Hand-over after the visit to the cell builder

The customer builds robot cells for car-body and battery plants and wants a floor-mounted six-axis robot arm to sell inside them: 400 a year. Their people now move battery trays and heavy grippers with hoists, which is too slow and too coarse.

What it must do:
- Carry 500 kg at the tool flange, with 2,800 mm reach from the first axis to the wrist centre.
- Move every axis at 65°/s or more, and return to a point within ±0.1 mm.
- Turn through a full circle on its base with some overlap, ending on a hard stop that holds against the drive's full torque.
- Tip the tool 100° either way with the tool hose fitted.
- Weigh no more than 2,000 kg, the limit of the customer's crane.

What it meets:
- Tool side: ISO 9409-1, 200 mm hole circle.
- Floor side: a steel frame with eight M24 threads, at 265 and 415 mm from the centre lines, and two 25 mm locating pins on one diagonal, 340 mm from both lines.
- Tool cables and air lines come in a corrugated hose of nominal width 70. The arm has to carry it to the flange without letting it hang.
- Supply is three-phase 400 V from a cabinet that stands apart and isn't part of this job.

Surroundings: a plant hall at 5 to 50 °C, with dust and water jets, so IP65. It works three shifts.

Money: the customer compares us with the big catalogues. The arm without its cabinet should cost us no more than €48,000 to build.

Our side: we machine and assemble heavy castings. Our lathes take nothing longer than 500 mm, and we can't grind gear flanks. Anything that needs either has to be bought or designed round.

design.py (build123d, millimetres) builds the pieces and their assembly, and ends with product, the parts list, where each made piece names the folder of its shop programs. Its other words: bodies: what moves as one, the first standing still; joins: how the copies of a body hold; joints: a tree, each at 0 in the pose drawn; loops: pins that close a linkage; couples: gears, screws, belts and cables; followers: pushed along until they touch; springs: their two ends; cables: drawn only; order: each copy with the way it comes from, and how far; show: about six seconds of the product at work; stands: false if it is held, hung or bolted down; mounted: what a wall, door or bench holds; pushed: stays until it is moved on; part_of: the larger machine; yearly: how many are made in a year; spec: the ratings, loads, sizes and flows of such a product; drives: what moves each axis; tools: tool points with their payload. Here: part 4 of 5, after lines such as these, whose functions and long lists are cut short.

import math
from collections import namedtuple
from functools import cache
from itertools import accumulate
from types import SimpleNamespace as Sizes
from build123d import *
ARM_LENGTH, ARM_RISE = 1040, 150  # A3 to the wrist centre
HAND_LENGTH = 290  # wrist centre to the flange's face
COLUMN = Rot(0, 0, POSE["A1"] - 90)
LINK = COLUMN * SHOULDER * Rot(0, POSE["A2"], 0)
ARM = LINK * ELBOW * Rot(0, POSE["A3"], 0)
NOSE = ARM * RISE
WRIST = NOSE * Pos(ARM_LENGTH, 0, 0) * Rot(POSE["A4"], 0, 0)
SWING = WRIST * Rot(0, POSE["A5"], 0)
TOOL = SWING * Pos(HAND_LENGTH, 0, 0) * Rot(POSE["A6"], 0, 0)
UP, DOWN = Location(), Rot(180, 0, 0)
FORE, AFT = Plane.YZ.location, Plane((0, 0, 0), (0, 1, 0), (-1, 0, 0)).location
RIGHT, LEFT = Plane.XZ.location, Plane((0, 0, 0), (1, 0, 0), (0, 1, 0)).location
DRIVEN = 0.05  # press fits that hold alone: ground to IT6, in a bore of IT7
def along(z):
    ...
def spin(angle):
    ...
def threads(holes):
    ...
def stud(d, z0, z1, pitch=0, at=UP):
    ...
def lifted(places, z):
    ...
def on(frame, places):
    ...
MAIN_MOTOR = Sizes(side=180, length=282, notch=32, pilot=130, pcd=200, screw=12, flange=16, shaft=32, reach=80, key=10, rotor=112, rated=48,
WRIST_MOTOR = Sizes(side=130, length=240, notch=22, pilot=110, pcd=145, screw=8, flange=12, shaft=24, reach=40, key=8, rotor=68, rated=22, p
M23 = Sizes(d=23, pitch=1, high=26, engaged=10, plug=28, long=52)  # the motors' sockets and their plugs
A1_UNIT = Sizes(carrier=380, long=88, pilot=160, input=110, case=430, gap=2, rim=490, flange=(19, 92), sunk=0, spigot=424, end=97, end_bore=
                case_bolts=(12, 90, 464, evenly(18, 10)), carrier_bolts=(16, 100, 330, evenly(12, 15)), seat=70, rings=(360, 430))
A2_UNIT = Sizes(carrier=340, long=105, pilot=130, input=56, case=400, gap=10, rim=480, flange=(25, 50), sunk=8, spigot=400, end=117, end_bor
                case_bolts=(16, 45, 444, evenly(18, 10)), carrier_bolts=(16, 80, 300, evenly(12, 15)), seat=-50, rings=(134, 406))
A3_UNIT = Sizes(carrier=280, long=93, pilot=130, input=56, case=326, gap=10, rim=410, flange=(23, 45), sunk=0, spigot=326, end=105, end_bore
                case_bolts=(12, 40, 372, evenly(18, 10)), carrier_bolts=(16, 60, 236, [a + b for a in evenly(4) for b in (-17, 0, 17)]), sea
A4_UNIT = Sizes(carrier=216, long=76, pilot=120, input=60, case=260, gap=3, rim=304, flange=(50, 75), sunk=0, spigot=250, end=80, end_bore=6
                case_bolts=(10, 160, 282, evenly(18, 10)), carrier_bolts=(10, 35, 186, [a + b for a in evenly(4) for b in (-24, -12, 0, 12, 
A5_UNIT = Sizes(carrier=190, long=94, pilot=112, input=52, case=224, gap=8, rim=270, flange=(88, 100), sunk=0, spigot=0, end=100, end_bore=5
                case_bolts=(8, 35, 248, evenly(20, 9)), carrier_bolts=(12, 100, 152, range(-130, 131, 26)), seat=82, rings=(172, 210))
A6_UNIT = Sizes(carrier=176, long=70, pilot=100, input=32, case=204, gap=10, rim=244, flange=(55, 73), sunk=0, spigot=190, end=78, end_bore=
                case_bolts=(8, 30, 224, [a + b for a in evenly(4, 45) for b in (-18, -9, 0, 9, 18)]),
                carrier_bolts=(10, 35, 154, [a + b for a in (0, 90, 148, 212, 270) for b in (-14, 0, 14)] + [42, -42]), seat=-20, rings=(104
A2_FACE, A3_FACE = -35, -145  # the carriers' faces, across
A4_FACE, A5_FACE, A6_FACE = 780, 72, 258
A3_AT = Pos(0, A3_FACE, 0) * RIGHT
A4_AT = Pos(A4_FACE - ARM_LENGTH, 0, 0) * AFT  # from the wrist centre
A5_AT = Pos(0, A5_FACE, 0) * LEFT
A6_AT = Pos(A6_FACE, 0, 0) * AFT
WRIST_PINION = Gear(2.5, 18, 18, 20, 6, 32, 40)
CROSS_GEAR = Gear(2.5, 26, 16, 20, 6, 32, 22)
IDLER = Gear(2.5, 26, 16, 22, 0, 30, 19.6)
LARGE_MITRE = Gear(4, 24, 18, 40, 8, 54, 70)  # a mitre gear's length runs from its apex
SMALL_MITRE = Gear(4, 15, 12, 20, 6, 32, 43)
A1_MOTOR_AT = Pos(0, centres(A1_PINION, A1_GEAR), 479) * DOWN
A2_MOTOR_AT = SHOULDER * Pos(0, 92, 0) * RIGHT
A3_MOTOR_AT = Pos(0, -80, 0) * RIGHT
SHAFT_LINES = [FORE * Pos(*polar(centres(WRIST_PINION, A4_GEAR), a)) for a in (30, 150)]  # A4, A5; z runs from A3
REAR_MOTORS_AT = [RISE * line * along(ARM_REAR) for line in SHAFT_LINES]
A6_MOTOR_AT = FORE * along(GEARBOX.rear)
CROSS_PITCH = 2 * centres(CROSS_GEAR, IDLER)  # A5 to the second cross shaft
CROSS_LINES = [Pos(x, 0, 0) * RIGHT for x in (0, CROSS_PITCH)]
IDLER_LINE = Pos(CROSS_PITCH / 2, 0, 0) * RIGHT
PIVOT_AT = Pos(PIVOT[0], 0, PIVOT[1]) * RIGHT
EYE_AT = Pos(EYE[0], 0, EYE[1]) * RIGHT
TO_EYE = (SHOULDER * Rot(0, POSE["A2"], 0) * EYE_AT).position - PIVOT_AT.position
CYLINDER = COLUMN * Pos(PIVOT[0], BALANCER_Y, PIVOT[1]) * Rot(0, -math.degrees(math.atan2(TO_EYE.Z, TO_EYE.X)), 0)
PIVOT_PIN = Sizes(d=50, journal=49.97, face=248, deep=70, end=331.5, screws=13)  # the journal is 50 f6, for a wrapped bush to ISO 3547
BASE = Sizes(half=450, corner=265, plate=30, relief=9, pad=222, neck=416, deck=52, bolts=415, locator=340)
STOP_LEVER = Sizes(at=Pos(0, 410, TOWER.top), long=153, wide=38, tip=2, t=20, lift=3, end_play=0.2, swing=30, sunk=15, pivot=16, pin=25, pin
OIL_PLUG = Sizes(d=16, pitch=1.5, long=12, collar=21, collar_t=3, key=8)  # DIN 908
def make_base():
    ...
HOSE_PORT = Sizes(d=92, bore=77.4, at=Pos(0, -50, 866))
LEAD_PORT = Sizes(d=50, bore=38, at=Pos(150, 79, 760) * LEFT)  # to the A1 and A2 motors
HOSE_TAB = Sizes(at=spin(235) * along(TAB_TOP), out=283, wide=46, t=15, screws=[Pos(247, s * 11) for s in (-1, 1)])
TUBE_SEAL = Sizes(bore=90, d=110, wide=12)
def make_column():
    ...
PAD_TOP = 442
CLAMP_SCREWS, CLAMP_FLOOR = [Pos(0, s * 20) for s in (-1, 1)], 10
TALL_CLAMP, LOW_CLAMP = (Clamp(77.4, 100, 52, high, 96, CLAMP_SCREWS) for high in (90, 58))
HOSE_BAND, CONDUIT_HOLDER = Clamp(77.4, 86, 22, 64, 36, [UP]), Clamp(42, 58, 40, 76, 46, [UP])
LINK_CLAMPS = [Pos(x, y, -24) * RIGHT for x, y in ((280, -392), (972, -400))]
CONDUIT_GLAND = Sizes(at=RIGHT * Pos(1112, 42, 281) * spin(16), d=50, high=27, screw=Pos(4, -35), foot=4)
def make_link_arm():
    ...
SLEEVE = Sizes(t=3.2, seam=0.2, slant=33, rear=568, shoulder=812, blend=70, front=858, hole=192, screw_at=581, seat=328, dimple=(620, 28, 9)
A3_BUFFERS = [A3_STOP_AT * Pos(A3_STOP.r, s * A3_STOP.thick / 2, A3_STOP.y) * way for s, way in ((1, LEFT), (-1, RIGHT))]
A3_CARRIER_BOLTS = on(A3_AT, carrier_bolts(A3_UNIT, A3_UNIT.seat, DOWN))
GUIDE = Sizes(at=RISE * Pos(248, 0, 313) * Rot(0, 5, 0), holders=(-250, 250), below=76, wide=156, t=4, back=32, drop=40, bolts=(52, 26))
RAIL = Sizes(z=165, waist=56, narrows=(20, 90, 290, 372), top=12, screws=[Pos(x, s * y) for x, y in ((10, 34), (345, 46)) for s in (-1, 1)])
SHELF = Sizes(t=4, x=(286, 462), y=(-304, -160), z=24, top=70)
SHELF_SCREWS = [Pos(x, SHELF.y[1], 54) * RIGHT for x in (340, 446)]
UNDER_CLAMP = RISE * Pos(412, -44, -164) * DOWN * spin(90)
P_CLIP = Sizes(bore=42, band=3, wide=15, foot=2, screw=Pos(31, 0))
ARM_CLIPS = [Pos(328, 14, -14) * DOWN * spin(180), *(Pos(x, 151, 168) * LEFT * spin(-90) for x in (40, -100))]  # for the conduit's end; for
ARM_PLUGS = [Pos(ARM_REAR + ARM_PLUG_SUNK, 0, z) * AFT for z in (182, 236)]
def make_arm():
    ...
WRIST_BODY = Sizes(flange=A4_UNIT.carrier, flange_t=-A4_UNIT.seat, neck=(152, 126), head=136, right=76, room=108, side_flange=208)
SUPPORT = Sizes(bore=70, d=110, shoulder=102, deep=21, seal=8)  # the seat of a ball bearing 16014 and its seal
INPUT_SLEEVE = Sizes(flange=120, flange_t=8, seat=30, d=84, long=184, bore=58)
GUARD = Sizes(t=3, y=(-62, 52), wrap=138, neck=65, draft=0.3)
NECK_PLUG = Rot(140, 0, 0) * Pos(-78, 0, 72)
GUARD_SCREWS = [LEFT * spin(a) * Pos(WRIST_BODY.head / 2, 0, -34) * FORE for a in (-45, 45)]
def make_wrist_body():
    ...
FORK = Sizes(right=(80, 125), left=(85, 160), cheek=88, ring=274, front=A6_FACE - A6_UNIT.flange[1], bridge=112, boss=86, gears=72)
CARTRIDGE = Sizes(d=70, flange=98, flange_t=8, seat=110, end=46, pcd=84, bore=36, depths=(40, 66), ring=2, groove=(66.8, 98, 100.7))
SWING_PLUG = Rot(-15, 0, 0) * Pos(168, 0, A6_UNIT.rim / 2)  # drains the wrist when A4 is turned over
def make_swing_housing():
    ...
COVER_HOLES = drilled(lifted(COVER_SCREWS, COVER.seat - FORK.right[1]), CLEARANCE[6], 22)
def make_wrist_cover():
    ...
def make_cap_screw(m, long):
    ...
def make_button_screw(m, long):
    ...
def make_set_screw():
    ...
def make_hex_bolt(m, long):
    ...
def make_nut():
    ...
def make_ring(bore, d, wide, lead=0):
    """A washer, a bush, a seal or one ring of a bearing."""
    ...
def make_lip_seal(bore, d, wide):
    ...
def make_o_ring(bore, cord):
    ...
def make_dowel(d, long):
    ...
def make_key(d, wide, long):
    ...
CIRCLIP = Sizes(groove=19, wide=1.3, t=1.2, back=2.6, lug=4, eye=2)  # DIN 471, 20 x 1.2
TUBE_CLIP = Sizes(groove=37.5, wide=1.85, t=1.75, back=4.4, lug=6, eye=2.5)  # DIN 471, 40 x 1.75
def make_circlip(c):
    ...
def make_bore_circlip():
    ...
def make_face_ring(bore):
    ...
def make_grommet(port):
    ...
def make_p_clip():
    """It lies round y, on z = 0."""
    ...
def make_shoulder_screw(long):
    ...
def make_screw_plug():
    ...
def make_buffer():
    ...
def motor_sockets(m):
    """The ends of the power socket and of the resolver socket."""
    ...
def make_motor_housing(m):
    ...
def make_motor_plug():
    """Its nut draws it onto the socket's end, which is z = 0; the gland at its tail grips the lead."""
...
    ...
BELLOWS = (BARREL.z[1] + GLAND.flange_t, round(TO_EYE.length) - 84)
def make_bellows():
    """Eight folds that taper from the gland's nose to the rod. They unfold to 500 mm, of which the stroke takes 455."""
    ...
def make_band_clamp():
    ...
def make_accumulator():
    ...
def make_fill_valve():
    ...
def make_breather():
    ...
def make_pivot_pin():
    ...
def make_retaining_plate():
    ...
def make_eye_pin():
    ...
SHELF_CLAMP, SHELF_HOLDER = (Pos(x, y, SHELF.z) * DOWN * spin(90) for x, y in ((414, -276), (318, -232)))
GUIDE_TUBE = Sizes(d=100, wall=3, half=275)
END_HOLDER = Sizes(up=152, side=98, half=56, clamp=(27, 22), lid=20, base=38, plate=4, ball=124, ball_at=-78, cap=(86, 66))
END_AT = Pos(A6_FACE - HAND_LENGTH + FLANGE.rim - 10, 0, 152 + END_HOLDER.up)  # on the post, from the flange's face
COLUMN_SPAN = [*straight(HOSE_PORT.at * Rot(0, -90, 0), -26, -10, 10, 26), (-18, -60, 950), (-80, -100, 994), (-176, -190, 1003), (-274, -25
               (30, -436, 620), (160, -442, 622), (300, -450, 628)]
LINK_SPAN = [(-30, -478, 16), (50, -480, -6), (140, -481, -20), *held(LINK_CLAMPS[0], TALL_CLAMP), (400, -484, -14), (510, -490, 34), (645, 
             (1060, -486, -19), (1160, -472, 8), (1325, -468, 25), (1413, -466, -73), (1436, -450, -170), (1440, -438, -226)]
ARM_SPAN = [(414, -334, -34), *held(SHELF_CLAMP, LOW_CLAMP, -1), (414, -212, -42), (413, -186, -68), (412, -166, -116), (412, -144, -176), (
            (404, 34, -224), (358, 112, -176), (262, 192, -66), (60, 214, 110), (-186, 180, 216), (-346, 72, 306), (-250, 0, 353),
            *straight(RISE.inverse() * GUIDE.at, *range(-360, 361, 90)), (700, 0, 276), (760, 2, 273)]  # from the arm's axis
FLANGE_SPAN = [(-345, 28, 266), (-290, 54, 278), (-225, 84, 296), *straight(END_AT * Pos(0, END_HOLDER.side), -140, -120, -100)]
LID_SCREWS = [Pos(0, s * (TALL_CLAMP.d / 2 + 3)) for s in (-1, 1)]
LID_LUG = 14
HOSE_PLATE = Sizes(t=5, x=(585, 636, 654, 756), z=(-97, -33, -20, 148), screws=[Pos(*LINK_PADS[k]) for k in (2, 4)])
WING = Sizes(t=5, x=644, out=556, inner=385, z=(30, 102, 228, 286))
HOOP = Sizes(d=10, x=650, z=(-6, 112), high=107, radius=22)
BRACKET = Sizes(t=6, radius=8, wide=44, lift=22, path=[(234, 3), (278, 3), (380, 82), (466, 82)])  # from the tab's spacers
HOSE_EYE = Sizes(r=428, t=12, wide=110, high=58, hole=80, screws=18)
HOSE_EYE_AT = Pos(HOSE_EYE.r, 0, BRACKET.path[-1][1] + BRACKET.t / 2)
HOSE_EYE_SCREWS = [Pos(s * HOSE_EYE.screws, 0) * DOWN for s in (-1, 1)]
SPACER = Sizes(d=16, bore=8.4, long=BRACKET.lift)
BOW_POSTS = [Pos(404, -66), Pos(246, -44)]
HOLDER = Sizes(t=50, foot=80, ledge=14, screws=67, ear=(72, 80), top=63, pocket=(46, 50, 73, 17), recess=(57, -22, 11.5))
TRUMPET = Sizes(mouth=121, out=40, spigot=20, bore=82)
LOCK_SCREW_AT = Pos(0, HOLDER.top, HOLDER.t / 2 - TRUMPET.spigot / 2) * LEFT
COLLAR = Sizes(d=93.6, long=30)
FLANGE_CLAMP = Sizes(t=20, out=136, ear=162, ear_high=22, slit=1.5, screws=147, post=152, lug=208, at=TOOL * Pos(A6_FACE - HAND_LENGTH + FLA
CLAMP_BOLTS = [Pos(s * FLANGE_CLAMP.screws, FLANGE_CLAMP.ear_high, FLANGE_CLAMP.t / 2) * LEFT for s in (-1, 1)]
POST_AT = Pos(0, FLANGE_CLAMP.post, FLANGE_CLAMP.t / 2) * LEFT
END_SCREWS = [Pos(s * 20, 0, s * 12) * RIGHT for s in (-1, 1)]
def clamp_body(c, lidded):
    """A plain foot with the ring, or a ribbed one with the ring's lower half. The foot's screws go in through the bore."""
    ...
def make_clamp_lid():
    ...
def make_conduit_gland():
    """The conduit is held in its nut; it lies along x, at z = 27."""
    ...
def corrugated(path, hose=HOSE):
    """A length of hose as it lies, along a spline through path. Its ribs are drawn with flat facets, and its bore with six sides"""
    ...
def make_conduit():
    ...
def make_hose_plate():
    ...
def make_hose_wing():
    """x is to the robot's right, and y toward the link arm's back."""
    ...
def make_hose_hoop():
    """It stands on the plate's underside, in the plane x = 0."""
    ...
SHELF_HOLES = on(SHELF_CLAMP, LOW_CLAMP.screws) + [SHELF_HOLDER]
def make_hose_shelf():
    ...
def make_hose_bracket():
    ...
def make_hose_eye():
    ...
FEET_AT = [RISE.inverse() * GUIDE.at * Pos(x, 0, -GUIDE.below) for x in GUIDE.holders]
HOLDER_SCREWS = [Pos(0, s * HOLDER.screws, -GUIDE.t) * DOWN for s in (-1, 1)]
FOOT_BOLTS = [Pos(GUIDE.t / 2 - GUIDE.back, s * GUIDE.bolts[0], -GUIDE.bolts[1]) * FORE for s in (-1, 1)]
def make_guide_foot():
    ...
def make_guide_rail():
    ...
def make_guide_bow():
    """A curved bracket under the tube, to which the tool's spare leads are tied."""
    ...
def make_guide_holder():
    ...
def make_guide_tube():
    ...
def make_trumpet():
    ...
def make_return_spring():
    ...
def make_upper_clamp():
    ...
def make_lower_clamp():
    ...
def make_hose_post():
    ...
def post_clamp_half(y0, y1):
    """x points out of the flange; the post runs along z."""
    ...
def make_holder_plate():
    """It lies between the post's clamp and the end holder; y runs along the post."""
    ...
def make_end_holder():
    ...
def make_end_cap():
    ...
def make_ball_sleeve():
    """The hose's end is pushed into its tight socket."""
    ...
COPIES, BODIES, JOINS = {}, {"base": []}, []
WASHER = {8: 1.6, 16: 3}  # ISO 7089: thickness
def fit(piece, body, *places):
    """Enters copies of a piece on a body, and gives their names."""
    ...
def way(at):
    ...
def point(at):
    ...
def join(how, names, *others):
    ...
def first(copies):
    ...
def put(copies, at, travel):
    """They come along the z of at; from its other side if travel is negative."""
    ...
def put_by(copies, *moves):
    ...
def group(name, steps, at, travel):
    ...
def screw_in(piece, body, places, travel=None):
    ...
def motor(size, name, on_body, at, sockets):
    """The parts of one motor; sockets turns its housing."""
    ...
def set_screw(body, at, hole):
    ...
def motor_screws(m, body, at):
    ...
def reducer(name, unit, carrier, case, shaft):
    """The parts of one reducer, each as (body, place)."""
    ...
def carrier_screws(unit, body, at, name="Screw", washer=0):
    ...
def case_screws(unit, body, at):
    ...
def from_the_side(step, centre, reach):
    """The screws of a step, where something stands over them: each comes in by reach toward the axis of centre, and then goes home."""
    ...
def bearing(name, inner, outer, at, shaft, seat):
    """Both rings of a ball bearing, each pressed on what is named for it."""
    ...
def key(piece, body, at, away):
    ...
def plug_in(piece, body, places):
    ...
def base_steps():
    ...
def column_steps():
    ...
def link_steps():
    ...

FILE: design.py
def pinion_steps(name, line, outward):
    """One of the two pinions in the gear housing; outward: its teeth lie at the shaft's end."""
    body, s = f"{name} motor", PINION_SHAFT
    shaft = fit("Pinion shaft", body, line)
    pinion = line * (along(s.groove) * DOWN if outward else along(PINION_AT))
    return [put(join("press", fit("Pinion seal", "arm", line * along(s.shoulder - PINION_SEAL.room)), "Gear housing-1"), line, 105),
            *(put(bearing("6005", body, "arm", line * along(z), shaft[0], "Gear housing-1"), line, 95) for z in (s.shoulder, s.shoulder + BEARINGS["6005"][3])),
            put(fit("Circlip 47", "arm", line * along(PINION_CLIP_AT + 0.05)), line, 70),
            put(shaft, line, -130), put(fit("Pinion spacer", body if outward else "A5 pinion spacer", line * along(PINION_CLIP_AT)), line, 70),
            key("Key 6x6x20", body, line * along(PINION_AT + WRIST_PINION.long / 2), 60),
            put(join("press", fit("Wrist pinion", body, pinion), *shaft), line, 60), put(fit("Circlip 20", body, line * along(s.groove)), line, 20)]


def wrist_motor_steps(name, at, sockets, travel):
    parts = motor("Wrist", name, "arm", at, sockets)
    coupling = join("press", fit("Coupling", f"{name} motor", at * along(COUPLING.lift)), parts[0])
    return [*group(f"{name} drive", [first(parts), put(coupling, at, 40), set_screw(f"{name} motor", at * along(COUPLING.lift), COUPLING_HOLE)], at, -travel), motor_screws(WRIST_MOTOR, "arm", at)]


def arm_steps():
    a3, a3_motor, axis = ARM * A3_AT, ARM * A3_MOTOR_AT, NOSE * FORE
    return [
        *group("arm", [first(fit("Arm", "arm", ARM)), *plug_in("Buffer", "arm", on(ARM, A3_BUFFERS)), *plug_in("Blanking plug", "arm", on(ARM, ARM_PLUGS))], a3, -120),
        put(fit("Washer 16", "arm", *on(ARM, A3_CARRIER_BOLTS)), a3, -10), carrier_screws(A3_UNIT, "arm", a3, washer=WASHER[16]),
        put(motor("Main", "A3", "arm", a3_motor, 90), a3, -260), motor_screws(MAIN_MOTOR, "arm", a3_motor),
        *group("gear housing", [first(fit("Gear housing", "arm", axis)), *plug_in("Oil plug", "arm", [axis * GEARBOX_PLUG]),
                                *pinion_steps("A4", NOSE * SHAFT_LINES[0], True), *pinion_steps("A5", NOSE * SHAFT_LINES[1], False),
                                *wrist_motor_steps("A6", NOSE * A6_MOTOR_AT, -90, 80)], axis, 280),
    ]


def input_steps():
    """The cartridge that carries the A5 tube, and in it the shaft to A6."""
    axis, apex, t, wide = NOSE * FORE, WRIST * AFT, A5_TUBE, BEARINGS["6008"][3]
    tube, shaft, cartridge = fit("A5 tube", "A5 tube", axis), fit("Central shaft", "A6 motor", axis), fit("Input cartridge", "wrist", axis * along(t.shoulder))
    rear, front = (bearing("6008", "A5 tube", "wrist", axis * along(z), tube[0], cartridge[0]) for z in (t.shoulder, t.shoulder + INPUT_SLEEVE.long - wide))
    needles = join("press", fit("Needle bearing HK2016", "A5 tube", axis * along(t.rear + 1), axis * along(t.front - NEEDLES["HK2016"][2] - 1)), *tube)
    washers = fit("Thrust bearing", "A6 thrust washer", axis * along(t.front)) + fit("Thrust washer", "A6 motor", axis * along(CENTRAL_SHAFT.grooves[0] + 0.1))
    central = [first(shaft), key("Key 6x6x14", "A6 motor", axis * along(ARM_LENGTH - MITRE_KEY_AT), 30), put(join("press", fit("Small mitre gear", "A6 motor", apex), *shaft), axis, 30),
               put(fit("Circlip 20", "A6 motor", axis * along(CENTRAL_SHAFT.grooves[1])), axis, 10), put(washers[:1], axis, -390)]
    return [first(tube), put(needles[:1], axis, -20), put(needles[1:], axis, 20), put(rear, axis, 215),
            put(fit("Circlip 40", "A5 tube", axis * along(TUBE_CLIP_AT + 0.05)), axis, 200), put(join("press", cartridge, "Wrist body-1"), axis, 215), put(front, axis, 45),
            key("Key 8x7x20", "A5 tube", axis * along(TUBE_KEYS_AT[1]), 30), put(join("press", fit("Large mitre gear", "A5 tube", apex), *tube), axis, 40),
            *group("central shaft", central, axis, 400), put(washers[1:], axis, -35), put(fit("Circlip 20", "A6 motor", axis * along(CENTRAL_SHAFT.grooves[0] - CIRCLIP.t)), axis, -35)]


def cross_steps(body, line, turned):
    """One of the two cross shafts in its cartridge; turned: where its keys lie."""
    c, at, wide = CARTRIDGE, line * spin(turned), BEARINGS["6004"][3]
    cartridge, shaft, top = fit("Cross cartridge", "swing", line), fit("Cross shaft", body, at), c.seat + c.flange_t
    steps = [first(cartridge), put(fit("Cartridge O-ring", "swing", line * along(sum(c.groove[1:]) / 2)), line, -60),
             *(put(bearing("6004", body, "swing", line * along(z), shaft[0], cartridge[0]), line, travel) for z, travel in ((c.end, -15), (top - wide, 15))), put(shaft, line, 110),
             put(fit("Distance ring", body, line * along(SMALL_MITRE.long)), line, -30), put(fit("Distance ring", body, line * along(top)), line, 35),
             *(key(f"Key 6x6x{long}", body, at * along(z), away) for z, long, away in zip(CROSS_KEYS_AT, CROSS_SHAFT.keys, (-30, 30))),
             put(join("press", fit("Small mitre gear", body, at), *shaft), line, -30),
             put(join("press", fit("Cross gear", body, at * along(CROSS_SHAFT.gear + CROSS_GEAR.long) * DOWN), *shaft), line, 30),
             put(fit("Circlip 20", body, at * along(mitre_front(SMALL_MITRE) - CIRCLIP.t)), line, -10), put(fit("Circlip 20", body, at * along(CROSS_SHAFT.gear + CROSS_GEAR.long)), line, 10)]
    return [*group(body, steps, line, 115), screw_in("Screw M6x20", "swing", on(line, [h.at for h in CARTRIDGE_HOLES]))]


def wrist_steps():
    axis, a4, a4_case, a5, a6 = NOSE * FORE, WRIST * A4_AT, NOSE * Pos(ARM_LENGTH, 0, 0) * A4_AT, WRIST * A5_AT, SWING * A6_AT
    right, idler, flange, half_tooth = WRIST * RIGHT, SWING * IDLER_LINE, TOOL * Pos(A6_FACE - HAND_LENGTH, 0, 0) * FORE, spin(180 / LARGE_MITRE.teeth)
    cap, idler_at = SWING * A5_AT * along(A5_UNIT.end), idler * spin(180 / IDLER.teeth) * along(CROSS_SHAFT.gear + CROSS_GEAR.long - IDLER.face)
    steps = [
        first(fit("Wrist body", "wrist", WRIST)),
        put(bearing("16014", "swing", "wrist", right * along(WRIST_BODY.right - SUPPORT.deep), None, "Wrist body-1"), right, 25),  # the cartridge floats in it
        put(join("press", fit("Support seal", "wrist", right * along(WRIST_BODY.right) * DOWN), "Wrist body-1"), right, 12),
        *group("input cartridge", input_steps(), axis, -260),
        put(reducer("A4", A4_UNIT, ("wrist", a4), ("arm", a4_case), ("A4 input", a4_case)), axis, -180), *from_the_side(carrier_screws(A4_UNIT, "wrist", a4, "Painted screw"), a4, 160),
        put(join("press", fit("A4 gear", "A4 input", axis * along(A4_GEAR_AT)), "A4 reducer input-1"), axis, -80),
        key("Key 8x7x20", "A5 tube", axis * along(TUBE_KEYS_AT[0]), -60), put(join("press", fit("A5 gear", "A5 tube", axis * along(A5_TUBE.gear) * DOWN), "A5 tube-1"), axis, -60),
        *(put(fit(name, "wrist", WRIST * guard_at(side)), WRIST * guard_at(side) * FORE, 120) for name, side in (("Upper guard", -1), ("Wrist guard", 1))),
        *plug_in("Button screw M5x8", "wrist", on(WRIST, lifted(GUARD_SCREWS, GUARD.t))), *plug_in("Oil plug", "wrist", [WRIST * NECK_PLUG]),
        put(fit("Swing housing", "swing", SWING), axis, 270), *plug_in("Oil plug", "swing", [SWING * SWING_PLUG]),
        *cross_steps("first cross shaft", SWING * CROSS_LINES[0], 180), *cross_steps("second cross shaft", SWING * CROSS_LINES[1], 0),
        *group("idler", [first(fit("Idler", "idler", idler_at)), put(join("press", fit("Needle bearing HK1616", "idler", idler_at), "Idler-1"), idler, 22)], idler, 30),
        screw_in("Shoulder screw 16x20", "swing", [idler * along(FORK.right[1])], 45),
        put(fit("Wrist cover", "swing", SWING), idler, 40), screw_in("Painted screw M6x30", "swing", on(SWING, [h.at for h in COVER_HOLES])),
        *group("A5 reducer", [first(reducer("A5", A5_UNIT, ("wrist", a5), ("swing", SWING * A5_AT), ("A5 input", a5 * half_tooth))),
                              put(join("press", fit("Large mitre gear", "A5 input", WRIST * LEFT * half_tooth), "A5 reducer input-1"), a5, -40)], a5, 135),
        carrier_screws(A5_UNIT, "wrist", a5), put(fit("A5 cap", "swing", cap), a5, 10), screw_in("Painted screw M8x35", "swing", on(cap, [h.at for h in A5_CAP_HOLES])),
        *group("A6 reducer", [first(reducer("A6", A6_UNIT, ("flange", flange * DOWN), ("swing", a6), ("A6 input", a6))),
                              put(join("press", fit("Small mitre gear", "A6 input", SWING * Pos(CROSS_PITCH, 0, 0) * FORE), "A6 reducer input-1"), a6, 30)], a6, -50),
        case_screws(A6_UNIT, "swing", a6), put(fit("Tool flange", "flange", flange), flange, 25), screw_in("Screw M10x35", "flange", on(flange, FLANGE_SCREWS)),
    ]
    shafts = [NOSE * line for line in SHAFT_LINES]
    return [*group("wrist", steps, axis, 110), *from_the_side(case_screws(A4_UNIT, "arm", a4_case), a4, 160),
            put(fit("Drive shaft", "A4 motor", shafts[0]) + fit("Drive shaft", "A5 motor", shafts[1]), axis, -820),
            *wrist_motor_steps("A4", ARM * REAR_MOTORS_AT[0], 180, 80), *wrist_motor_steps("A5", ARM * REAR_MOTORS_AT[1], 180, 80)]


def balancer_steps():
    axis, pivot, eye, across = CYLINDER * FORE, COLUMN * PIVOT_AT, LINK * EYE_AT, CYLINDER * RIGHT
    rod, plate = axis * along(TO_EYE.length), COLUMN * PIVOT_AT * along(PIVOT_PIN.end)
    under_head = rod * along(PISTON.rear + PISTON.sunk) * DOWN
    piston = [first(fit("Piston", "rod", rod)), put(fit("Piston O-ring", "rod", rod * along(sum(PISTON_GROOVE) / 2)), axis, 10), put(fit("Piston rod", "rod", rod), axis, 15),
              screw_in("Screw M16x45", "rod", [under_head], 65),
              put(fit("Piston seal", "rod", rod * along(PISTON_SEAL_AT + 0.4)), axis, -30)]
    gland = [first(fit("Gland", "cylinder", axis)), put(fit("Rod seal", "cylinder", axis * along(GLAND_SEAL_AT + 7.5) * DOWN), axis, 35),
             put(fit("Gland O-ring", "cylinder", axis * along(GLAND_RING_AT)), axis, -15)]
    steps = [
        first(fit("Barrel", "cylinder", axis)), put(join("weld", fit("Cylinder eye", "cylinder", across), "Barrel-1"), axis, -20),
        put(join("weld", fit("Manifold", "cylinder", axis), "Barrel-1"), axis, 60),  # all round on both faces, and dressed flat under the gland
        put(join("press", fit("Pivot bush", "cylinder", across * along(-CYLINDER_EYE.bush[2] / 2)), "Cylinder eye-1"), across, 75),
        *group("piston", piston, axis, 460), *group("gland", gland, axis, 170),
        screw_in("Screw M10x35", "cylinder", on(axis, lifted(GLAND_SCREWS, GLAND.flange_t - GLAND.sunk))),
        *group("bellows", [first(join("press", fit("Bellows", "cylinder", axis), "Gland-1")), put(join("clamp", fit("Band clamp", "cylinder", axis * along(BELLOWS[0] + 1)), "Bellows-1"), axis, -15)], axis, 130),
        screw_in("Rod end", "rod", [rod], 50),
        *(put(fit(f"Bonded seal M{m}", "cylinder", axis * at * along(-BONDED_SEAL)), axis * at, 8) for m, ports in ((MANIFOLD.port, ACCUMULATORS_AT), (OIL_PLUG.d, FITTINGS_AT)) for at in ports),
        *plug_in("Accumulator", "cylinder", on(axis, ACCUMULATORS_AT)), *plug_in("Fill valve", "cylinder", [axis * VALVE_AT]),
        *plug_in("Bursting plug", "cylinder", [axis * BURST_PLUG_AT]), *plug_in("Breather", "cylinder", [axis * BREATHER.at]),
    ]
    swung = {"turn": {"at": point(pivot), "axis": way(pivot), "angle": -9}}  # it slides onto its pin with the rod lowered, and is swung up into the fork
    return [put(join("press", fit("Pivot pin", "column", pivot), "Column-1"), pivot, 160), {"group": "counterbalancer", "steps": steps},
            put(["@counterbalancer"], across, 300) | swung, put(fit("Retaining plate", "column", plate), pivot, 10),
            screw_in("Bright screw M8x25", "column", on(pivot, lifted(PIVOT_SCREWS, PLATE.t))),
            put(fit("Eye pin", "link arm", eye), eye, 135), screw_in("Screw M6x20", "link arm", on(eye, [h.at for h in EYE_PIN_HOLES]))]


def clamp_steps(piece, clamp, body, at, screw="Screw M8x25"):
    return [put(fit(piece, body, at), at, 10), screw_in(screw, body, on(at, lifted(clamp.screws, CLAMP_FLOOR)), clamp.high + clamp.d)]


def nuts(body, places):
    return put(fit("Nut M8", body, *places), places[0], 16)


MOTORS_AT = {"A1": COLUMN * A1_MOTOR_AT * spin(180), "A2": COLUMN * A2_MOTOR_AT * spin(90), "A3": ARM * A3_MOTOR_AT * spin(90),
             "A4": ARM * REAR_MOTORS_AT[0] * spin(180), "A5": ARM * REAR_MOTORS_AT[1] * spin(180), "A6": NOSE * A6_MOTOR_AT * spin(-90)}
SOCKETS = {axis: ("column" if k < 2 else "arm", on(at, motor_sockets(MAIN_MOTOR if k < 3 else WRIST_MOTOR))) for k, (axis, at) in enumerate(MOTORS_AT.items())}


def cable_steps():
    return [*(screw_in(piece, body, [at], 100) for body, sockets in SOCKETS.values() for piece, at in zip(("Power plug", "Resolver plug"), sockets)),
            *(step for at in on(ARM, ARM_CLIPS) for step in (put(fit("P-clip 42", "arm", at), at, 10), screw_in("Screw M6x12", "arm", [at * P_CLIP.screw * along(P_CLIP.foot)])))]


def guide_steps():
    guide, feet, rail, about = ARM * GUIDE.at, on(NOSE, FEET_AT), NOSE * along(RAIL.z + GUIDE.t), Rot(0, 180, 0)
    tube, inside, bow = guide * FORE, GUIDE_TUBE.half - TRUMPET.spigot, rail * along(SPACER.long)
    rings = [guide * Pos(x, 0, 0) * FORE * turned for x, turned in zip(GUIDE.holders, (about, UP))]
    under, inner = ([a * b for a in feet for b in places] for places in (HOLDER_SCREWS, FOOT_BOLTS))
    outer = [at * along(-2 * GUIDE.t) * DOWN for at in inner]
    rail_steps = [first(fit("Guide rail", "arm", NOSE)), put(fit("Spacer 22", "arm", *on(rail, BOW_POSTS)), rail, 10), put(fit("Guide bow", "arm", bow), rail, 10),
                  screw_in("Screw M8x40", "arm", on(bow, lifted(BOW_POSTS, GUIDE.t))), nuts("arm", [at * DOWN for at in on(rail, lifted(BOW_POSTS, -GUIDE.t))])]
    tube_steps = [
        first(fit("Guide tube", "arm", tube)), *(put(join("press", fit("Guide holder", "arm", at), "Guide tube-1"), at, 60) for at in rings),
        put(join("press", fit("Trumpet", "arm", tube * along(GUIDE_TUBE.half)), "Guide tube-1"), tube, 25),
        put(fit("Return spring", "arm", tube * along(COLLAR.long - inside)), tube, -540), put(fit("Hose collar", "arm", tube * along(-inside)), tube, -55),
        put(join("press", fit("Trumpet", "arm", tube * along(-GUIDE_TUBE.half) * about), "Guide tube-1"), tube, -25), screw_in("Button screw M6x20", "arm", [at * LOCK_SCREW_AT for at in rings]),
        *(put(fit("Nut M8", "arm", at * along(-GUIDE.t - HOLDER.ledge) * DOWN), guide * side, 40) for at, side in zip(under, (RIGHT, LEFT) * 2)),
        put(fit("Guide foot", "arm", *feet), guide, -10), screw_in("Bright screw M8x30", "arm", under)]
    return [*group("guide rail", rail_steps, rail, 30), screw_in("Screw M8x20", "arm", on(rail, RAIL.screws)),
            *group("hose guide", tube_steps, guide, 60), screw_in("Bright screw M8x20", "arm", outer[:2]),
            *(put_by(fit("Bright screw M8x20", "arm", at), (at, 22), (guide * side, 70)) for at, side in zip(inner[2:], (RIGHT, LEFT))),
            *(put_by(fit("Nut M8", "arm", at), (at, 14), (guide * side, 70)) for at, side in zip(inner[:2] + outer[2:], (RIGHT, LEFT) * 2))]


def post_steps():
    clamp, h = FLANGE_CLAMP.at, END_HOLDER
    post, end = clamp * POST_AT, TOOL * END_AT
    nozzle = end * Pos(0, h.side) * FORE
    steps = [first(join("clamp", fit("Upper clamp", "flange", clamp), "Tool flange-1")), put(join("weld", fit("Hose post", "flange", post), "Upper clamp-1"), post, 70),
             put(join("clamp", fit("Post clamp", "flange", end), "Hose post-1"), end * LEFT, 30), put(join("clamp", fit("Post clamp lid", "flange", end), "Hose post-1"), end * RIGHT, 30),
             put(fit("Holder plate", "flange", end * RIGHT * along(-h.base - h.plate)), end * LEFT, 10),
             put(fit("End holder", "flange", end) + fit("End cap", "flange", nozzle) + fit("Ball sleeve", "flange", nozzle), end * LEFT, 20),
             screw_in("Screw M6x70", "flange", on(end, lifted(END_SCREWS, h.lid)))]
    return [*group("hose post", steps, post, 130), put(fit("Lower clamp", "flange", clamp * spin(180)), post, -130), screw_in("Screw M8x40", "flange", on(clamp, CLAMP_BOLTS))]

def dress_steps():
    sleeve, plate, tab, gland = NOSE * FORE * spin(SLEEVE.slant), LINK * RIGHT * along(PAD_TOP), COLUMN * HOSE_TAB.at, LINK * CONDUIT_GLAND.at
    wing, bracket = LINK * Pos(WING.x, 0, 0) * Plane((0, 0, 0), (0, -1, 0), (-1, 0, 0)).location, tab * along(BRACKET.lift)
    lids = [("link arm", LINK * at * along(TALL_CLAMP.high)) for at in LINK_CLAMPS] + [("arm", NOSE * SHELF_CLAMP * along(LOW_CLAMP.high))]
    shelf = [first(fit("Hose shelf", "arm", NOSE)), *clamp_steps("Low hose clamp", LOW_CLAMP, "arm", NOSE * SHELF_CLAMP), *clamp_steps("Conduit holder", CONDUIT_HOLDER, "arm", NOSE * SHELF_HOLDER),
             nuts("arm", [NOSE * at * along(-SHELF.t) * DOWN for at in SHELF_HOLES])]
    laid = lambda piece, body, at, *grips, by="clamp": {"put": join(by, fit(piece, body, at), *grips), "in_place": "threaded"}
    return [
        *(step for side in (0, 180) for step in (put(fit("Sleeve half", "arm", sleeve * spin(side)), sleeve * spin(side) * FORE, 180),
                                                 *plug_in("Button screw M6x12", "arm", on(sleeve * spin(side), SLEEVE_HOLES)))),
        put(fit("Spacer 22", "column", *on(tab, HOSE_TAB.screws)), UP, 8),
        *group("hose bracket", [first(fit("Hose bracket", "column", bracket)), put(fit("Hose eye", "column", bracket * HOSE_EYE_AT * RIGHT * along(-HOSE_EYE.t / 2)), UP, 10),
                                screw_in("Bright screw M6x16", "column", on(bracket * HOSE_EYE_AT, lifted(HOSE_EYE_SCREWS, BRACKET.t)))], UP, 8),
        screw_in("Screw M8x40", "column", on(bracket, lifted(HOSE_TAB.screws, BRACKET.t))),
        *(step for at in LINK_CLAMPS for step in clamp_steps("Hose clamp", TALL_CLAMP, "link arm", LINK * at)),
        *group("hose plate", [first(fit("Hose plate", "link arm", plate)), put(join("weld", fit("Hose wing", "link arm", wing), "Hose plate-1"), plate, 10),
                              put(join("weld", fit("Hose hoop", "link arm", plate * Pos(HOOP.x, 0)), "Hose plate-1"), plate, 20)], plate, 10),
        screw_in("Bright screw M8x16", "link arm", on(plate, lifted(HOSE_PLATE.screws, HOSE_PLATE.t))),
        put(fit("Conduit gland", "link arm", gland), gland, 150), screw_in("Screw M6x12", "link arm", [gland * CONDUIT_GLAND.screw * along(CONDUIT_GLAND.foot)], 150),
        *group("hose shelf", shelf, ARM * RIGHT, 40), screw_in("Bright screw M8x20", "arm", on(NOSE, lifted(SHELF_SCREWS, SHELF.t))),
        *clamp_steps("Hose band", HOSE_BAND, "arm", ARM * UNDER_CLAMP), *guide_steps(), *post_steps(),
        # The clamps' inner ribs, which lie in the hose's grooves, are not drawn
        laid("Conduit", "link arm", LINK, "Conduit gland-1"),
        laid("Column hose", "column", COLUMN, "Hose grommet-1"), laid("Link hose", "link arm", LINK, "Hose clamp-1", "Hose clamp-2"),
        laid("Arm hose", "arm", NOSE, "Low hose clamp-1", "Hose band-1", "Hose collar-1"), laid("Flange hose", "flange", TOOL, "Ball sleeve-1", by="press"),
        *(step for body, at in lids for step in (put(fit("Clamp lid", body, at), at, 50), screw_in("Bright screw M6x25", body, on(at, lifted(LID_SCREWS, LID_LUG)), 60))),
    ]


ORDER = base_steps() + column_steps() + link_steps() + arm_steps() + wrist_steps() + balancer_steps() + cable_steps() + dress_steps()


def copies(piece, shape):
    return [at * shape for at in COPIES[piece]]


if __name__ == "__main__":
    assembly = Compound(children=[
        *copies("Base", make_base()),  # Base
        *copies("Washer 24", make_ring(25, 44, 4)),  # Washer 24
        *copies("Floor bolt M24", make_hex_bolt(24, BASE.plate + 4)),  # Floor bolt M24
        *copies("Cable tube", make_cable_tube()),  # Cable tube
        *copies("A1 reducer carrier", make_reducer_carrier(A1_UNIT)),  # A1 reducer carrier
        *copies("A1 reducer case", make_reducer_case(A1_UNIT)),  # A1 reducer case
        *copies("A1 reducer input", make_a1_input()),  # A1 reducer input
        *copies("A1 main bearing", make_reducer_race(A1_UNIT)),  # A1 main bearing
        *copies("A1 output seal", make_reducer_seal(A1_UNIT)),  # A1 output seal
        *copies("A1 carrier O-ring", make_face_ring(A1_UNIT.rings[0])),  # A1 carrier O-ring
        *copies("A1 case O-ring", make_face_ring(A1_UNIT.rings[1])),  # A1 case O-ring
        *copies("Screw M16x100", make_cap_screw(16, 100)),  # Screw M16x100
        *copies("Centre gear", make_centre_gear()),  # Centre gear
        *copies("Screw M8x25", make_cap_screw(8, 25)),  # Screw M8x25
        *copies("Dowel 25x70", make_dowel(STOP_LEVER.pin + DRIVEN, STOP_LEVER.pin_long)),  # Dowel 25x70
        *copies("Washer 16", make_ring(17, 30, 3)),  # Washer 16
        *copies("Stop lever", make_stop_lever()),  # Stop lever
        *copies("Shim ring", make_ring(17, 24, 1.8)),  # Shim ring
        *copies("Shoulder screw 16x40", make_shoulder_screw(40)),  # Shoulder screw 16x40
        *copies("Panel gasket", make_panel_gasket()),  # Panel gasket
        *copies("Connector panel", make_connector_panel()),  # Connector panel
        *copies("Screw M6x16", make_cap_screw(6, 16)),  # Screw M6x16
        *copies("Heavy socket", make_heavy_socket()),  # Heavy socket
        *copies("Data socket", make_data_socket()),  # Data socket
        *copies("Screw M4x8", make_cap_screw(4, 8)),  # Screw M4x8
        *copies("Washer 8", make_ring(8.4, 16, 1.6)),  # Washer 8
        *copies("Earth bolt M8x16", make_hex_bolt(8, 16)),  # Earth bolt M8x16
        *copies("Oil plug", make_screw_plug()),  # Oil plug
        *copies("Tube seal", make_lip_seal(TUBE_SEAL.bore, TUBE_SEAL.d, TUBE_SEAL.wide)),  # Tube seal
        *copies("Painted screw M12x90", make_cap_screw(12, 90)),  # Painted screw M12x90
        *copies("Main motor housing", make_motor_housing(MAIN_MOTOR)),  # Main motor housing
        *copies("Main motor stator", make_motor_stator(MAIN_MOTOR)),  # Main motor stator
        *copies("Main motor brake", make_motor_brake(MAIN_MOTOR)),  # Main motor brake
        *copies("Main motor resolver", make_motor_resolver(MAIN_MOTOR)),  # Main motor resolver
        *copies("Main motor rotor", make_motor_rotor(MAIN_MOTOR)),  # Main motor rotor
        *copies("Main motor bearing", make_motor_bearing(MAIN_MOTOR)),  # Main motor bearing
        *copies("Main motor O-ring", make_face_ring(MAIN_MOTOR.pilot + 4)),  # Main motor O-ring
        *copies("A1 pinion", make_a1_pinion()),  # A1 pinion
        *copies("Set screw M6x8", make_set_screw()),  # Set screw M6x8
        *copies("Screw M12x35", make_cap_screw(12, 35)),  # Screw M12x35
        *copies("Buffer", make_buffer()),  # Buffer
        *copies("Hose grommet", make_grommet(HOSE_PORT)),  # Hose grommet
        *copies("Lead grommet", make_grommet(LEAD_PORT)),  # Lead grommet
        *copies("Cable entry", make_cable_entry()),  # Cable entry
        *copies("Standoff M4x40", make_standoff()),  # Standoff M4x40
        *copies("Resolver board", make_resolver_board()),  # Resolver board
        *copies("Hood gasket", make_hood_gasket()),  # Hood gasket
        *copies("Box hood", make_box_hood()),  # Box hood
        *copies("Screw M6x25", make_cap_screw(6, 25)),  # Screw M6x25
        *copies("A2 reducer carrier", make_reducer_carrier(A2_UNIT)),  # A2 reducer carrier
        *copies("A2 reducer case", make_reducer_case(A2_UNIT)),  # A2 reducer case
        *copies("A2 reducer input", make_motor_input(A2_UNIT, A2_FACE - A2_MOTOR_AT.position.Y)),  # A2 reducer input
        *copies("A2 main bearing", make_reducer_race(A2_UNIT)),  # A2 main bearing
        *copies("A2 output seal", make_reducer_seal(A2_UNIT)),  # A2 output seal
        *copies("A2 carrier O-ring", make_face_ring(A2_UNIT.rings[0])),  # A2 carrier O-ring
        *copies("A2 case O-ring", make_face_ring(A2_UNIT.rings[1])),  # A2 case O-ring
        *copies("Painted screw M16x45", make_cap_screw(16, 45)),  # Painted screw M16x45
        *copies("A3 reducer carrier", make_reducer_carrier(A3_UNIT)),  # A3 reducer carrier
        *copies("A3 reducer case", make_reducer_case(A3_UNIT)),  # A3 reducer case
        *copies("A3 reducer input", make_motor_input(A3_UNIT, A3_FACE - A3_MOTOR_AT.position.Y)),  # A3 reducer input
        *copies("A3 main bearing", make_reducer_race(A3_UNIT)),  # A3 main bearing
        *copies("A3 output seal", make_reducer_seal(A3_UNIT)),  # A3 output seal
        *copies("A3 carrier O-ring", make_face_ring(A3_UNIT.rings[0])),  # A3 carrier O-ring
        *copies("A3 case O-ring", make_face_ring(A3_UNIT.rings[1])),  # A3 case O-ring
        *copies("Painted screw M12x40", make_cap_screw(12, 40)),  # Painted screw M12x40
        *copies("Wire stay", make_wire_stay()),  # Wire stay
        *copies("Screw M8x20", make_cap_screw(8, 20)),  # Screw M8x20
        *copies("Cable guard", make_cable_guard()),  # Cable guard
        *copies("Bright screw M8x16", make_cap_screw(8, 16)),  # Bright screw M8x16
        *copies("Screw M16x80", make_cap_screw(16, 80)),  # Screw M16x80
        *copies("Blanking plug", make_screw_plug()),  # Blanking plug
        *copies("Screw M16x60", make_cap_screw(16, 60)),  # Screw M16x60
        *copies("Gear housing", make_gear_housing()),  # Gear housing
        *copies("Pinion shaft", make_pinion_shaft()),  # Pinion shaft
        *copies("Pinion seal", make_lip_seal(PINION_SHAFT.head, PINION_SEAL.d, PINION_SEAL.wide)),  # Pinion seal
        *copies("Bearing 6005 inner", make_bearing_inner("6005")),  # Bearing 6005 inner
        *copies("Bearing 6005 outer", make_bearing_outer("6005")),  # Bearing 6005 outer
        *copies("Circlip 47", make_bore_circlip()),  # Circlip 47
        *copies("Pinion spacer", make_pinion_spacer()),  # Pinion spacer
        *copies("Key 6x6x20", make_key(20, 6, 20)),  # Key 6x6x20
        *copies("Wrist pinion", make_wrist_pinion()),  # Wrist pinion
        *copies("Circlip 20", make_circlip(CIRCLIP)),  # Circlip 20
        *copies("Wrist motor housing", make_motor_housing(WRIST_MOTOR)),  # Wrist motor housing
        *copies("Wrist motor stator", make_motor_stator(WRIST_MOTOR)),  # Wrist motor stator
        *copies("Wrist motor brake", make_motor_brake(WRIST_MOTOR)),  # Wrist motor brake
        *copies("Wrist motor resolver", make_motor_resolver(WRIST_MOTOR)),  # Wrist motor resolver
        *copies("Wrist motor rotor", make_motor_rotor(WRIST_MOTOR)),  # Wrist motor rotor
        *copies("Wrist motor bearing", make_motor_bearing(WRIST_MOTOR)),  # Wrist motor bearing
        *copies("Wrist motor O-ring", make_face_ring(WRIST_MOTOR.pilot + 4)),  # Wrist motor O-ring
        *copies("Coupling", make_coupling()),  # Coupling
        *copies("Screw M8x30", make_cap_screw(8, 30)),  # Screw M8x30
        *copies("Wrist body", make_wrist_body()),  # Wrist body
        *copies("Bearing 16014 inner", make_bearing_inner("16014")),  # Bearing 16014 inner
        *copies("Bearing 16014 outer", make_bearing_outer("16014")),  # Bearing 16014 outer
        *copies("Support seal", make_lip_seal(SUPPORT.bore, SUPPORT.d, SUPPORT.seal)),  # Support seal
        *copies("A5 tube", make_a5_tube()),  # A5 tube
        *copies("Central shaft", make_central_shaft()),  # Central shaft
        *copies("Input cartridge", make_input_cartridge()),  # Input cartridge
        *copies("Bearing 6008 inner", make_bearing_inner("6008")),  # Bearing 6008 inner
        *copies("Bearing 6008 outer", make_bearing_outer("6008")),  # Bearing 6008 outer
        *copies("Needle bearing HK2016", make_needle_bearing("HK2016")),  # Needle bearing HK2016
        *copies("Thrust washer", make_ring(*THRUST_WASHER)),  # Thrust washer
        *copies("Thrust bearing", make_ring(*THRUST_BEARING)),  # Thrust bearing
        *copies("Key 6x6x14", make_key(20, 6, 14)),  # Key 6x6x14
        *copies("Small mitre gear", make_mitre_gear(SMALL_MITRE)),  # Small mitre gear
        *copies("Circlip 40", make_circlip(TUBE_CLIP)),  # Circlip 40
        *copies("Key 8x7x20", make_key(40, 8, 20)),  # Key 8x7x20
        *copies("Large mitre gear", make_mitre_gear(LARGE_MITRE)),  # Large mitre gear
        *copies("A4 reducer carrier", make_reducer_carrier(A4_UNIT)),  # A4 reducer carrier
        *copies("A4 reducer case", make_reducer_case(A4_UNIT)),  # A4 reducer case
        *copies("A4 reducer input", make_a4_input()),  # A4 reducer input
        *copies("A4 main bearing", make_reducer_race(A4_UNIT)),  # A4 main bearing
        *copies("A4 output seal", make_reducer_seal(A4_UNIT)),  # A4 output seal
        *copies("A4 carrier O-ring", make_face_ring(A4_UNIT.rings[0])),  # A4 carrier O-ring
        *copies("A4 case O-ring", make_face_ring(A4_UNIT.rings[1])),  # A4 case O-ring
        *copies("Painted screw M10x35", make_cap_screw(10, 35)),  # Painted screw M10x35
        *copies("A4 gear", make_a4_gear()),  # A4 gear
        *copies("A5 gear", make_a5_gear()),  # A5 gear
        *copies("Upper guard", make_upper_guard()),  # Upper guard
        *copies("Wrist guard", make_wrist_guard()),  # Wrist guard
        *copies("Button screw M5x8", make_button_screw(5, 8)),  # Button screw M5x8
        *copies("Swing housing", make_swing_housing()),  # Swing housing
        *copies("Cross cartridge", make_cross_cartridge()),  # Cross cartridge
        *copies("Cross shaft", make_cross_shaft()),  # Cross shaft
        *copies("Cartridge O-ring", make_o_ring(CARTRIDGE.groove[0], CARTRIDGE.ring)),  # Cartridge O-ring
        *copies("Bearing 6004 inner", make_bearing_inner("6004")),  # Bearing 6004 inner
        *copies("Bearing 6004 outer", make_bearing_outer("6004")),  # Bearing 6004 outer
        *copies("Distance ring", make_distance_ring()),  # Distance ring
        *copies("Cross gear", make_cross_gear()),  # Cross gear
        *copies("Screw M6x20", make_cap_screw(6, 20)),  # Screw M6x20
        *copies("Idler", make_idler()),  # Idler
        *copies("Needle bearing HK1616", make_needle_bearing("HK1616")),  # Needle bearing HK1616
        *copies("Shoulder screw 16x20", make_shoulder_screw(20)),  # Shoulder screw 16x20
        *copies("Wrist cover", make_wrist_cover()),  # Wrist cover
        *copies("Painted screw M6x30", make_cap_screw(6, 30)),  # Painted screw M6x30
        *copies("A5 reducer carrier", make_reducer_carrier(A5_UNIT)),  # A5 reducer carrier
        *copies("A5 reducer case", make_reducer_case(A5_UNIT)),  # A5 reducer case
        *copies("A5 reducer input", make_a5_input()),  # A5 reducer input
        *copies("A5 main bearing", make_reducer_race(A5_UNIT)),  # A5 main bearing
        *copies("A5 output seal", make_reducer_seal(A5_UNIT)),  # A5 output seal
        *copies("A5 carrier O-ring", make_face_ring(A5_UNIT.rings[0])),  # A5 carrier O-ring
        *copies("A5 case O-ring", make_face_ring(A5_UNIT.rings[1])),  # A5 case O-ring
        *copies("Screw M12x100", make_cap_screw(12, 100)),  # Screw M12x100
        *copies("A5 cap", make_a5_cap()),  # A5 cap
        *copies("Painted screw M8x35", make_cap_screw(8, 35)),  # Painted screw M8x35
        *copies("A6 reducer carrier", make_reducer_carrier(A6_UNIT)),  # A6 reducer carrier
        *copies("A6 reducer case", make_reducer_case(A6_UNIT)),  # A6 reducer case
        *copies("A6 reducer input", make_a6_input()),  # A6 reducer input
        *copies("A6 main bearing", make_reducer_race(A6_UNIT)),  # A6 main bearing
        *copies("A6 output seal", make_reducer_seal(A6_UNIT)),  # A6 output seal
        *copies("A6 carrier O-ring", make_face_ring(A6_UNIT.rings[0])),  # A6 carrier O-ring
        *copies("A6 case O-ring", make_face_ring(A6_UNIT.rings[1])),  # A6 case O-ring
        *copies("Painted screw M8x30", make_cap_screw(8, 30)),  # Painted screw M8x30
        *copies("Tool flange", make_tool_flange()),  # Tool flange
        *copies("Screw M10x35", make_cap_screw(10, 35)),  # Screw M10x35
        *copies("Painted screw M10x160", make_cap_screw(10, 160)),  # Painted screw M10x160
        *copies("Drive shaft", make_drive_shaft()),  # Drive shaft
        *copies("Piston", make_piston()),  # Piston
        *copies("Piston O-ring", make_o_ring(ROD.d, PISTON.cord)),  # Piston O-ring
        *copies("Piston rod", make_piston_rod()),  # Piston rod
        *copies("Screw M16x45", make_cap_screw(16, 45)),  # Screw M16x45
        *copies("Piston seal", make_piston_seal()),  # Piston seal
        *copies("Gland", make_gland()),  # Gland
        *copies("Rod seal", make_lip_seal(*GLAND.seal)),  # Rod seal
        *copies("Gland O-ring", make_o_ring(*GLAND.o_ring)),  # Gland O-ring
        *copies("Barrel", make_barrel()),  # Barrel
        *copies("Cylinder eye", make_cylinder_eye()),  # Cylinder eye
        *copies("Manifold", make_manifold()),  # Manifold
        *copies("Pivot bush", make_pivot_bush()),  # Pivot bush
        *copies("Bellows", make_bellows()),  # Bellows
        *copies("Band clamp", make_band_clamp()),  # Band clamp
        *copies("Rod end", make_rod_end()),  # Rod end
        *copies("Bonded seal M18", make_ring(18.7, 26, BONDED_SEAL)),  # Bonded seal M18
        *copies("Bonded seal M16", make_ring(16.7, 24, BONDED_SEAL)),  # Bonded seal M16
        *copies("Accumulator", make_accumulator()),  # Accumulator
        *copies("Fill valve", make_fill_valve()),  # Fill valve
        *copies("Bursting plug", make_screw_plug()),  # Bursting plug
        *copies("Breather", make_breather()),  # Breather
        *copies("Pivot pin", make_pivot_pin()),  # Pivot pin
        *copies("Retaining plate", make_retaining_plate()),  # Retaining plate
        *copies("Bright screw M8x25", make_cap_screw(8, 25)),  # Bright screw M8x25
        *copies("Eye pin", make_eye_pin()),  # Eye pin
        *copies("Power plug", make_motor_plug()),  # Power plug
        *copies("Resolver plug", make_motor_plug()),  # Resolver plug
        *copies("P-clip 42", make_p_clip()),  # P-clip 42
        *copies("Screw M6x12", make_cap_screw(6, 12)),  # Screw M6x12
        *copies("Hose shelf", make_hose_shelf()),  # Hose shelf
        *copies("Low hose clamp", clamp_body(LOW_CLAMP, True)),  # Low hose clamp
        *copies("Conduit holder", clamp_body(CONDUIT_HOLDER, False)),  # Conduit holder
        *copies("Nut M8", make_nut()),  # Nut M8
        *copies("Sleeve half", make_sleeve_half()),  # Sleeve half
        *copies("Button screw M6x12", make_button_screw(6, 12)),  # Button screw M6x12
        *copies("Spacer 22", make_ring(SPACER.bore, SPACER.d, SPACER.long)),  # Spacer 22
        *copies("Hose bracket", make_hose_bracket()),  # Hose bracket
        *copies("Hose eye", make_hose_eye()),  # Hose eye
        *copies("Bright screw M6x16", make_cap_screw(6, 16)),  # Bright screw M6x16
        *copies("Screw M8x40", make_cap_screw(8, 40)),  # Screw M8x40
        *copies("Hose clamp", clamp_body(TALL_CLAMP, True)),  # Hose clamp
        *copies("Hose plate", make_hose_plate()),  # Hose plate
        *copies("Hose wing", make_hose_wing()),  # Hose wing
        *copies("Hose hoop", make_hose_hoop()),  # Hose hoop
        *copies("Conduit gland", make_conduit_gland()),  # Conduit gland
        *copies("Bright screw M8x20", make_cap_screw(8, 20)),  # Bright screw M8x20
        *copies("Hose band", clamp_body(HOSE_BAND, False)),  # Hose band
        *copies("Guide rail", make_guide_rail()),  # Guide rail
        *copies("Guide bow", make_guide_bow()),  # Guide bow
        *copies("Guide tube", make_guide_tube()),  # Guide tube
        *copies("Guide holder", make_guide_holder()),  # Guide holder
        *copies("Trumpet", make_trumpet()),  # Trumpet
        *copies("Return spring", make_return_spring()),  # Return spring
        *copies("Hose collar", make_ring(TALL_CLAMP.bore, COLLAR.d, COLLAR.long)),  # Hose collar
        *copies("Button screw M6x20", make_button_screw(6, 20)),  # Button screw M6x20
        *copies("Guide foot", make_guide_foot()),  # Guide foot
        *copies("Bright screw M8x30", make_cap_screw(8, 30)),  # Bright screw M8x30
        *copies("Upper clamp", make_upper_clamp()),  # Upper clamp
        *copies("Hose post", make_hose_post()),  # Hose post
        *copies("Post clamp", post_clamp_half(1, END_HOLDER.base)),  # Post clamp
        *copies("Post clamp lid", post_clamp_half(-END_HOLDER.lid, -1)),  # Post clamp lid
        *copies("Holder plate", make_holder_plate()),  # Holder plate
        *copies("End holder", make_end_holder()),  # End holder
        *copies("End cap", make_end_cap()),  # End cap
        *copies("Ball sleeve", make_ball_sleeve()),  # Ball sleeve
        *copies("Screw M6x70", make_cap_screw(6, 70)),  # Screw M6x70
        *copies("Lower clamp", make_lower_clamp()),  # Lower clamp
        *copies("Conduit", make_conduit()),  # Conduit
        *copies("Column hose", corrugated(COLUMN_SPAN)),  # Column hose
        *copies("Link hose", corrugated(LINK_SPAN)),  # Link hose
        *copies("Arm hose", corrugated(ARM_SPAN)),  # Arm hose
        *copies("Flange hose", corrugated(FLANGE_SPAN)),  # Flange hose
        *copies("Clamp lid", make_clamp_lid()),  # Clamp lid
        *copies("Bright screw M6x25", make_cap_screw(6, 25)),  # Bright screw M6x25
        *copies("Column", make_column()),  # Column
        *copies("Link arm", make_link_arm()),  # Link arm
        *copies("Arm", make_arm()),  # Arm
    ])


# ---------------------------------------------------------------- the product
ORANGE, BLACK, HOSE_BLACK = "#e85c12 paint", "#141414 paint", "#222222 plastic"
IRON, CAST_ALUMINIUM, SHEET, GEAR_STEEL = "ductile iron", "aluminium A356", "mild steel S235", "case-hardening steel 16MnCr5"
MADE = {
    (IRON, BLACK): ["Base", "Gland"],
    (IRON, ORANGE): ["Column", "Link arm", "Wrist body", "Swing housing"],
    (CAST_ALUMINIUM, ORANGE): ["Arm", "Gear housing", "Wrist cover"],
    (CAST_ALUMINIUM, BLACK): ["Box hood"],
    ("aluminium 6061-T6", ORANGE): ["A5 cap"],
    ("aluminium 6061-T6", BLACK): ["Guide tube"],
    (GEAR_STEEL, "steel"): ["Centre gear", "A1 pinion", "Wrist pinion", "A4 gear", "A5 gear", "Cross gear", "Idler"],
    ("alloy steel 42CrMo4", "steel"): ["Pinion shaft", "Drive shaft", "A5 tube", "Central shaft", "Cross shaft", "Coupling", "Pivot pin"],
    ("alloy steel 42CrMo4", "blackened steel"): ["Tool flange", "Eye pin"],
    ("steel C45", "steel"): ["Cable tube", "Distance ring", "Pinion spacer", "Input cartridge", "Cross cartridge"],
    ("steel C45", "chrome"): ["Piston rod"],
    (IRON, "steel"): ["Piston"],
    ("structural steel S355", BLACK): ["Cylinder eye", "Barrel", "Manifold", "Retaining plate"],
    ("wear steel 450 HB", BLACK): ["Stop lever"],
    (SHEET, BLACK): ["Connector panel", "Hose plate", "Hose wing", "Hose hoop", "Hose shelf", "Guide rail", "Guide foot", "Guide bow", "Holder plate", "Cable guard"],
    (SHEET, "zinc steel"): ["Hose bracket", "Hose eye", "Hose post", "Wire stay"],
    (SHEET, "#4a4a4e paint"): ["Upper clamp", "Lower clamp"],
    ("acetal (POM)", "black plastic"): ["Guide holder", "Trumpet"],
    ("ABS", "#3a3a3c plastic"): ["Sleeve half", "Wrist guard", "Upper guard"],
    ("rubber NBR", "black rubber"): ["Panel gasket", "Hood gasket"],
    ("spring steel", "steel"): ["Return spring"],
    ("FR4", "green"): ["Resolver board"],
}


def bought(name, finish, grams, material="steel", **more):
    return {"bought": name, "finish": finish, "material": material, "grams": grams, **more}


def motor_entries(size, m, name, grams):
    parts = {"housing": BLACK, "stator": "copper", "rotor": "steel", "brake": "blackened steel", "resolver": "steel", "bearing": "steel"}
    entries = {f"{size} motor {part}": bought(name, finish, g) for (part, finish), g in zip(parts.items(), grams)}
    entries[f"{size} motor housing"]["threads"] = [thread for at in motor_sockets(m) for thread in stud(M23.d, 0, -M23.engaged - 4, M23.pitch, at)]
    return entries | {f"{size} motor O-ring": bought(name, "black rubber", 5, "rubber FKM")}


def reducer_entries(axis, unit, grams):
    name = f"{'hollow ' * (axis in ('A1', 'A4'))}cycloidal reducer {unit.rim} mm, {unit.ratio}:1"
    parts = {"reducer carrier": "steel", "reducer case": ORANGE, "reducer input": "steel", "main bearing": "steel", "output seal": "black rubber"}
    entries = {f"{axis} {part}": bought(name, finish, g, "rubber FKM" if "seal" in part else "steel") for (part, finish), g in zip(parts.items(), grams)}
    entries[f"{axis} reducer carrier"]["threads"] = threads(carrier_holes(unit))
    entries[f"{axis} reducer input"]["threads"] = threads(CENTRE_GEAR_HOLES) if unit is A1_UNIT else []
    return entries | {f"{axis} {part} O-ring": bought(name, "black rubber", round(0.04 * bore), "rubber FKM") for part, bore in zip(("carrier", "case"), unit.rings)}


PLUG_THREAD = stud(OIL_PLUG.d, 0, -OIL_PLUG.long, OIL_PLUG.pitch)
BALL_JOINT = "hose end holder NW 70 with ball joint and blanking cap"
BOUGHT = {
    # The reducers are made to order in these sizes, with their oil ports and, on A1, the stop lug. Their discs, pins and cranks are not drawn
    **motor_entries("Main", MAIN_MOTOR, "AC servo motor 180 mm, 48 Nm, 400 V 30 A, with 24 V brake, resolver and shaft seal", (5000, 11000, 6500, 2400, 300, 370)),
    **motor_entries("Wrist", WRIST_MOTOR, "AC servo motor 130 mm, 22 Nm, 400 V 15 A, with 24 V brake, resolver and shaft seal", (2400, 5400, 3200, 1200, 200, 200)),
    **reducer_entries("A1", A1_UNIT, (58000, 38000, 3000, 1500, 90)), **reducer_entries("A2", A2_UNIT, (62000, 34000, 2500, 1600, 90)),
    **reducer_entries("A3", A3_UNIT, (37000, 19000, 2200, 950, 60)), **reducer_entries("A4", A4_UNIT, (17000, 10000, 1200, 650, 40)),
    **reducer_entries("A5", A5_UNIT, (16500, 5500, 1900, 520, 35)), **reducer_entries("A6", A6_UNIT, (11000, 5200, 600, 420, 30)),
    **{name: {"bought": f"ISO4762 {name.split()[-1]}", "finish": ORANGE if "Painted" in name else "blackened steel"} for name in COPIES if name.startswith(("Screw", "Painted"))},
    **{name: {"bought": f"ISO4762 {name.split()[-1]}", "finish": "zinc steel"} for name in COPIES if name.startswith("Bright")},
    "Nut M8": {"bought": "ISO4032 M8", "finish": "zinc steel"},
    "Spacer 22": bought("spacer sleeve 8.4 x 16 x 22", "zinc steel", 25),
    **{name: {"bought": f"ISO7380 {name.split()[-1]}", "finish": "blackened steel"} for name in COPIES if name.startswith("Button")},
    **{name: {"bought": f"ISO7089 M{name.split()[-1]}"} for name in COPIES if name.startswith("Washer")},
    **{f"Bearing {size} {part}": {"bought": f"BEARING {size}"} for size in ("6004", "6005") for part in ("inner", "outer")},
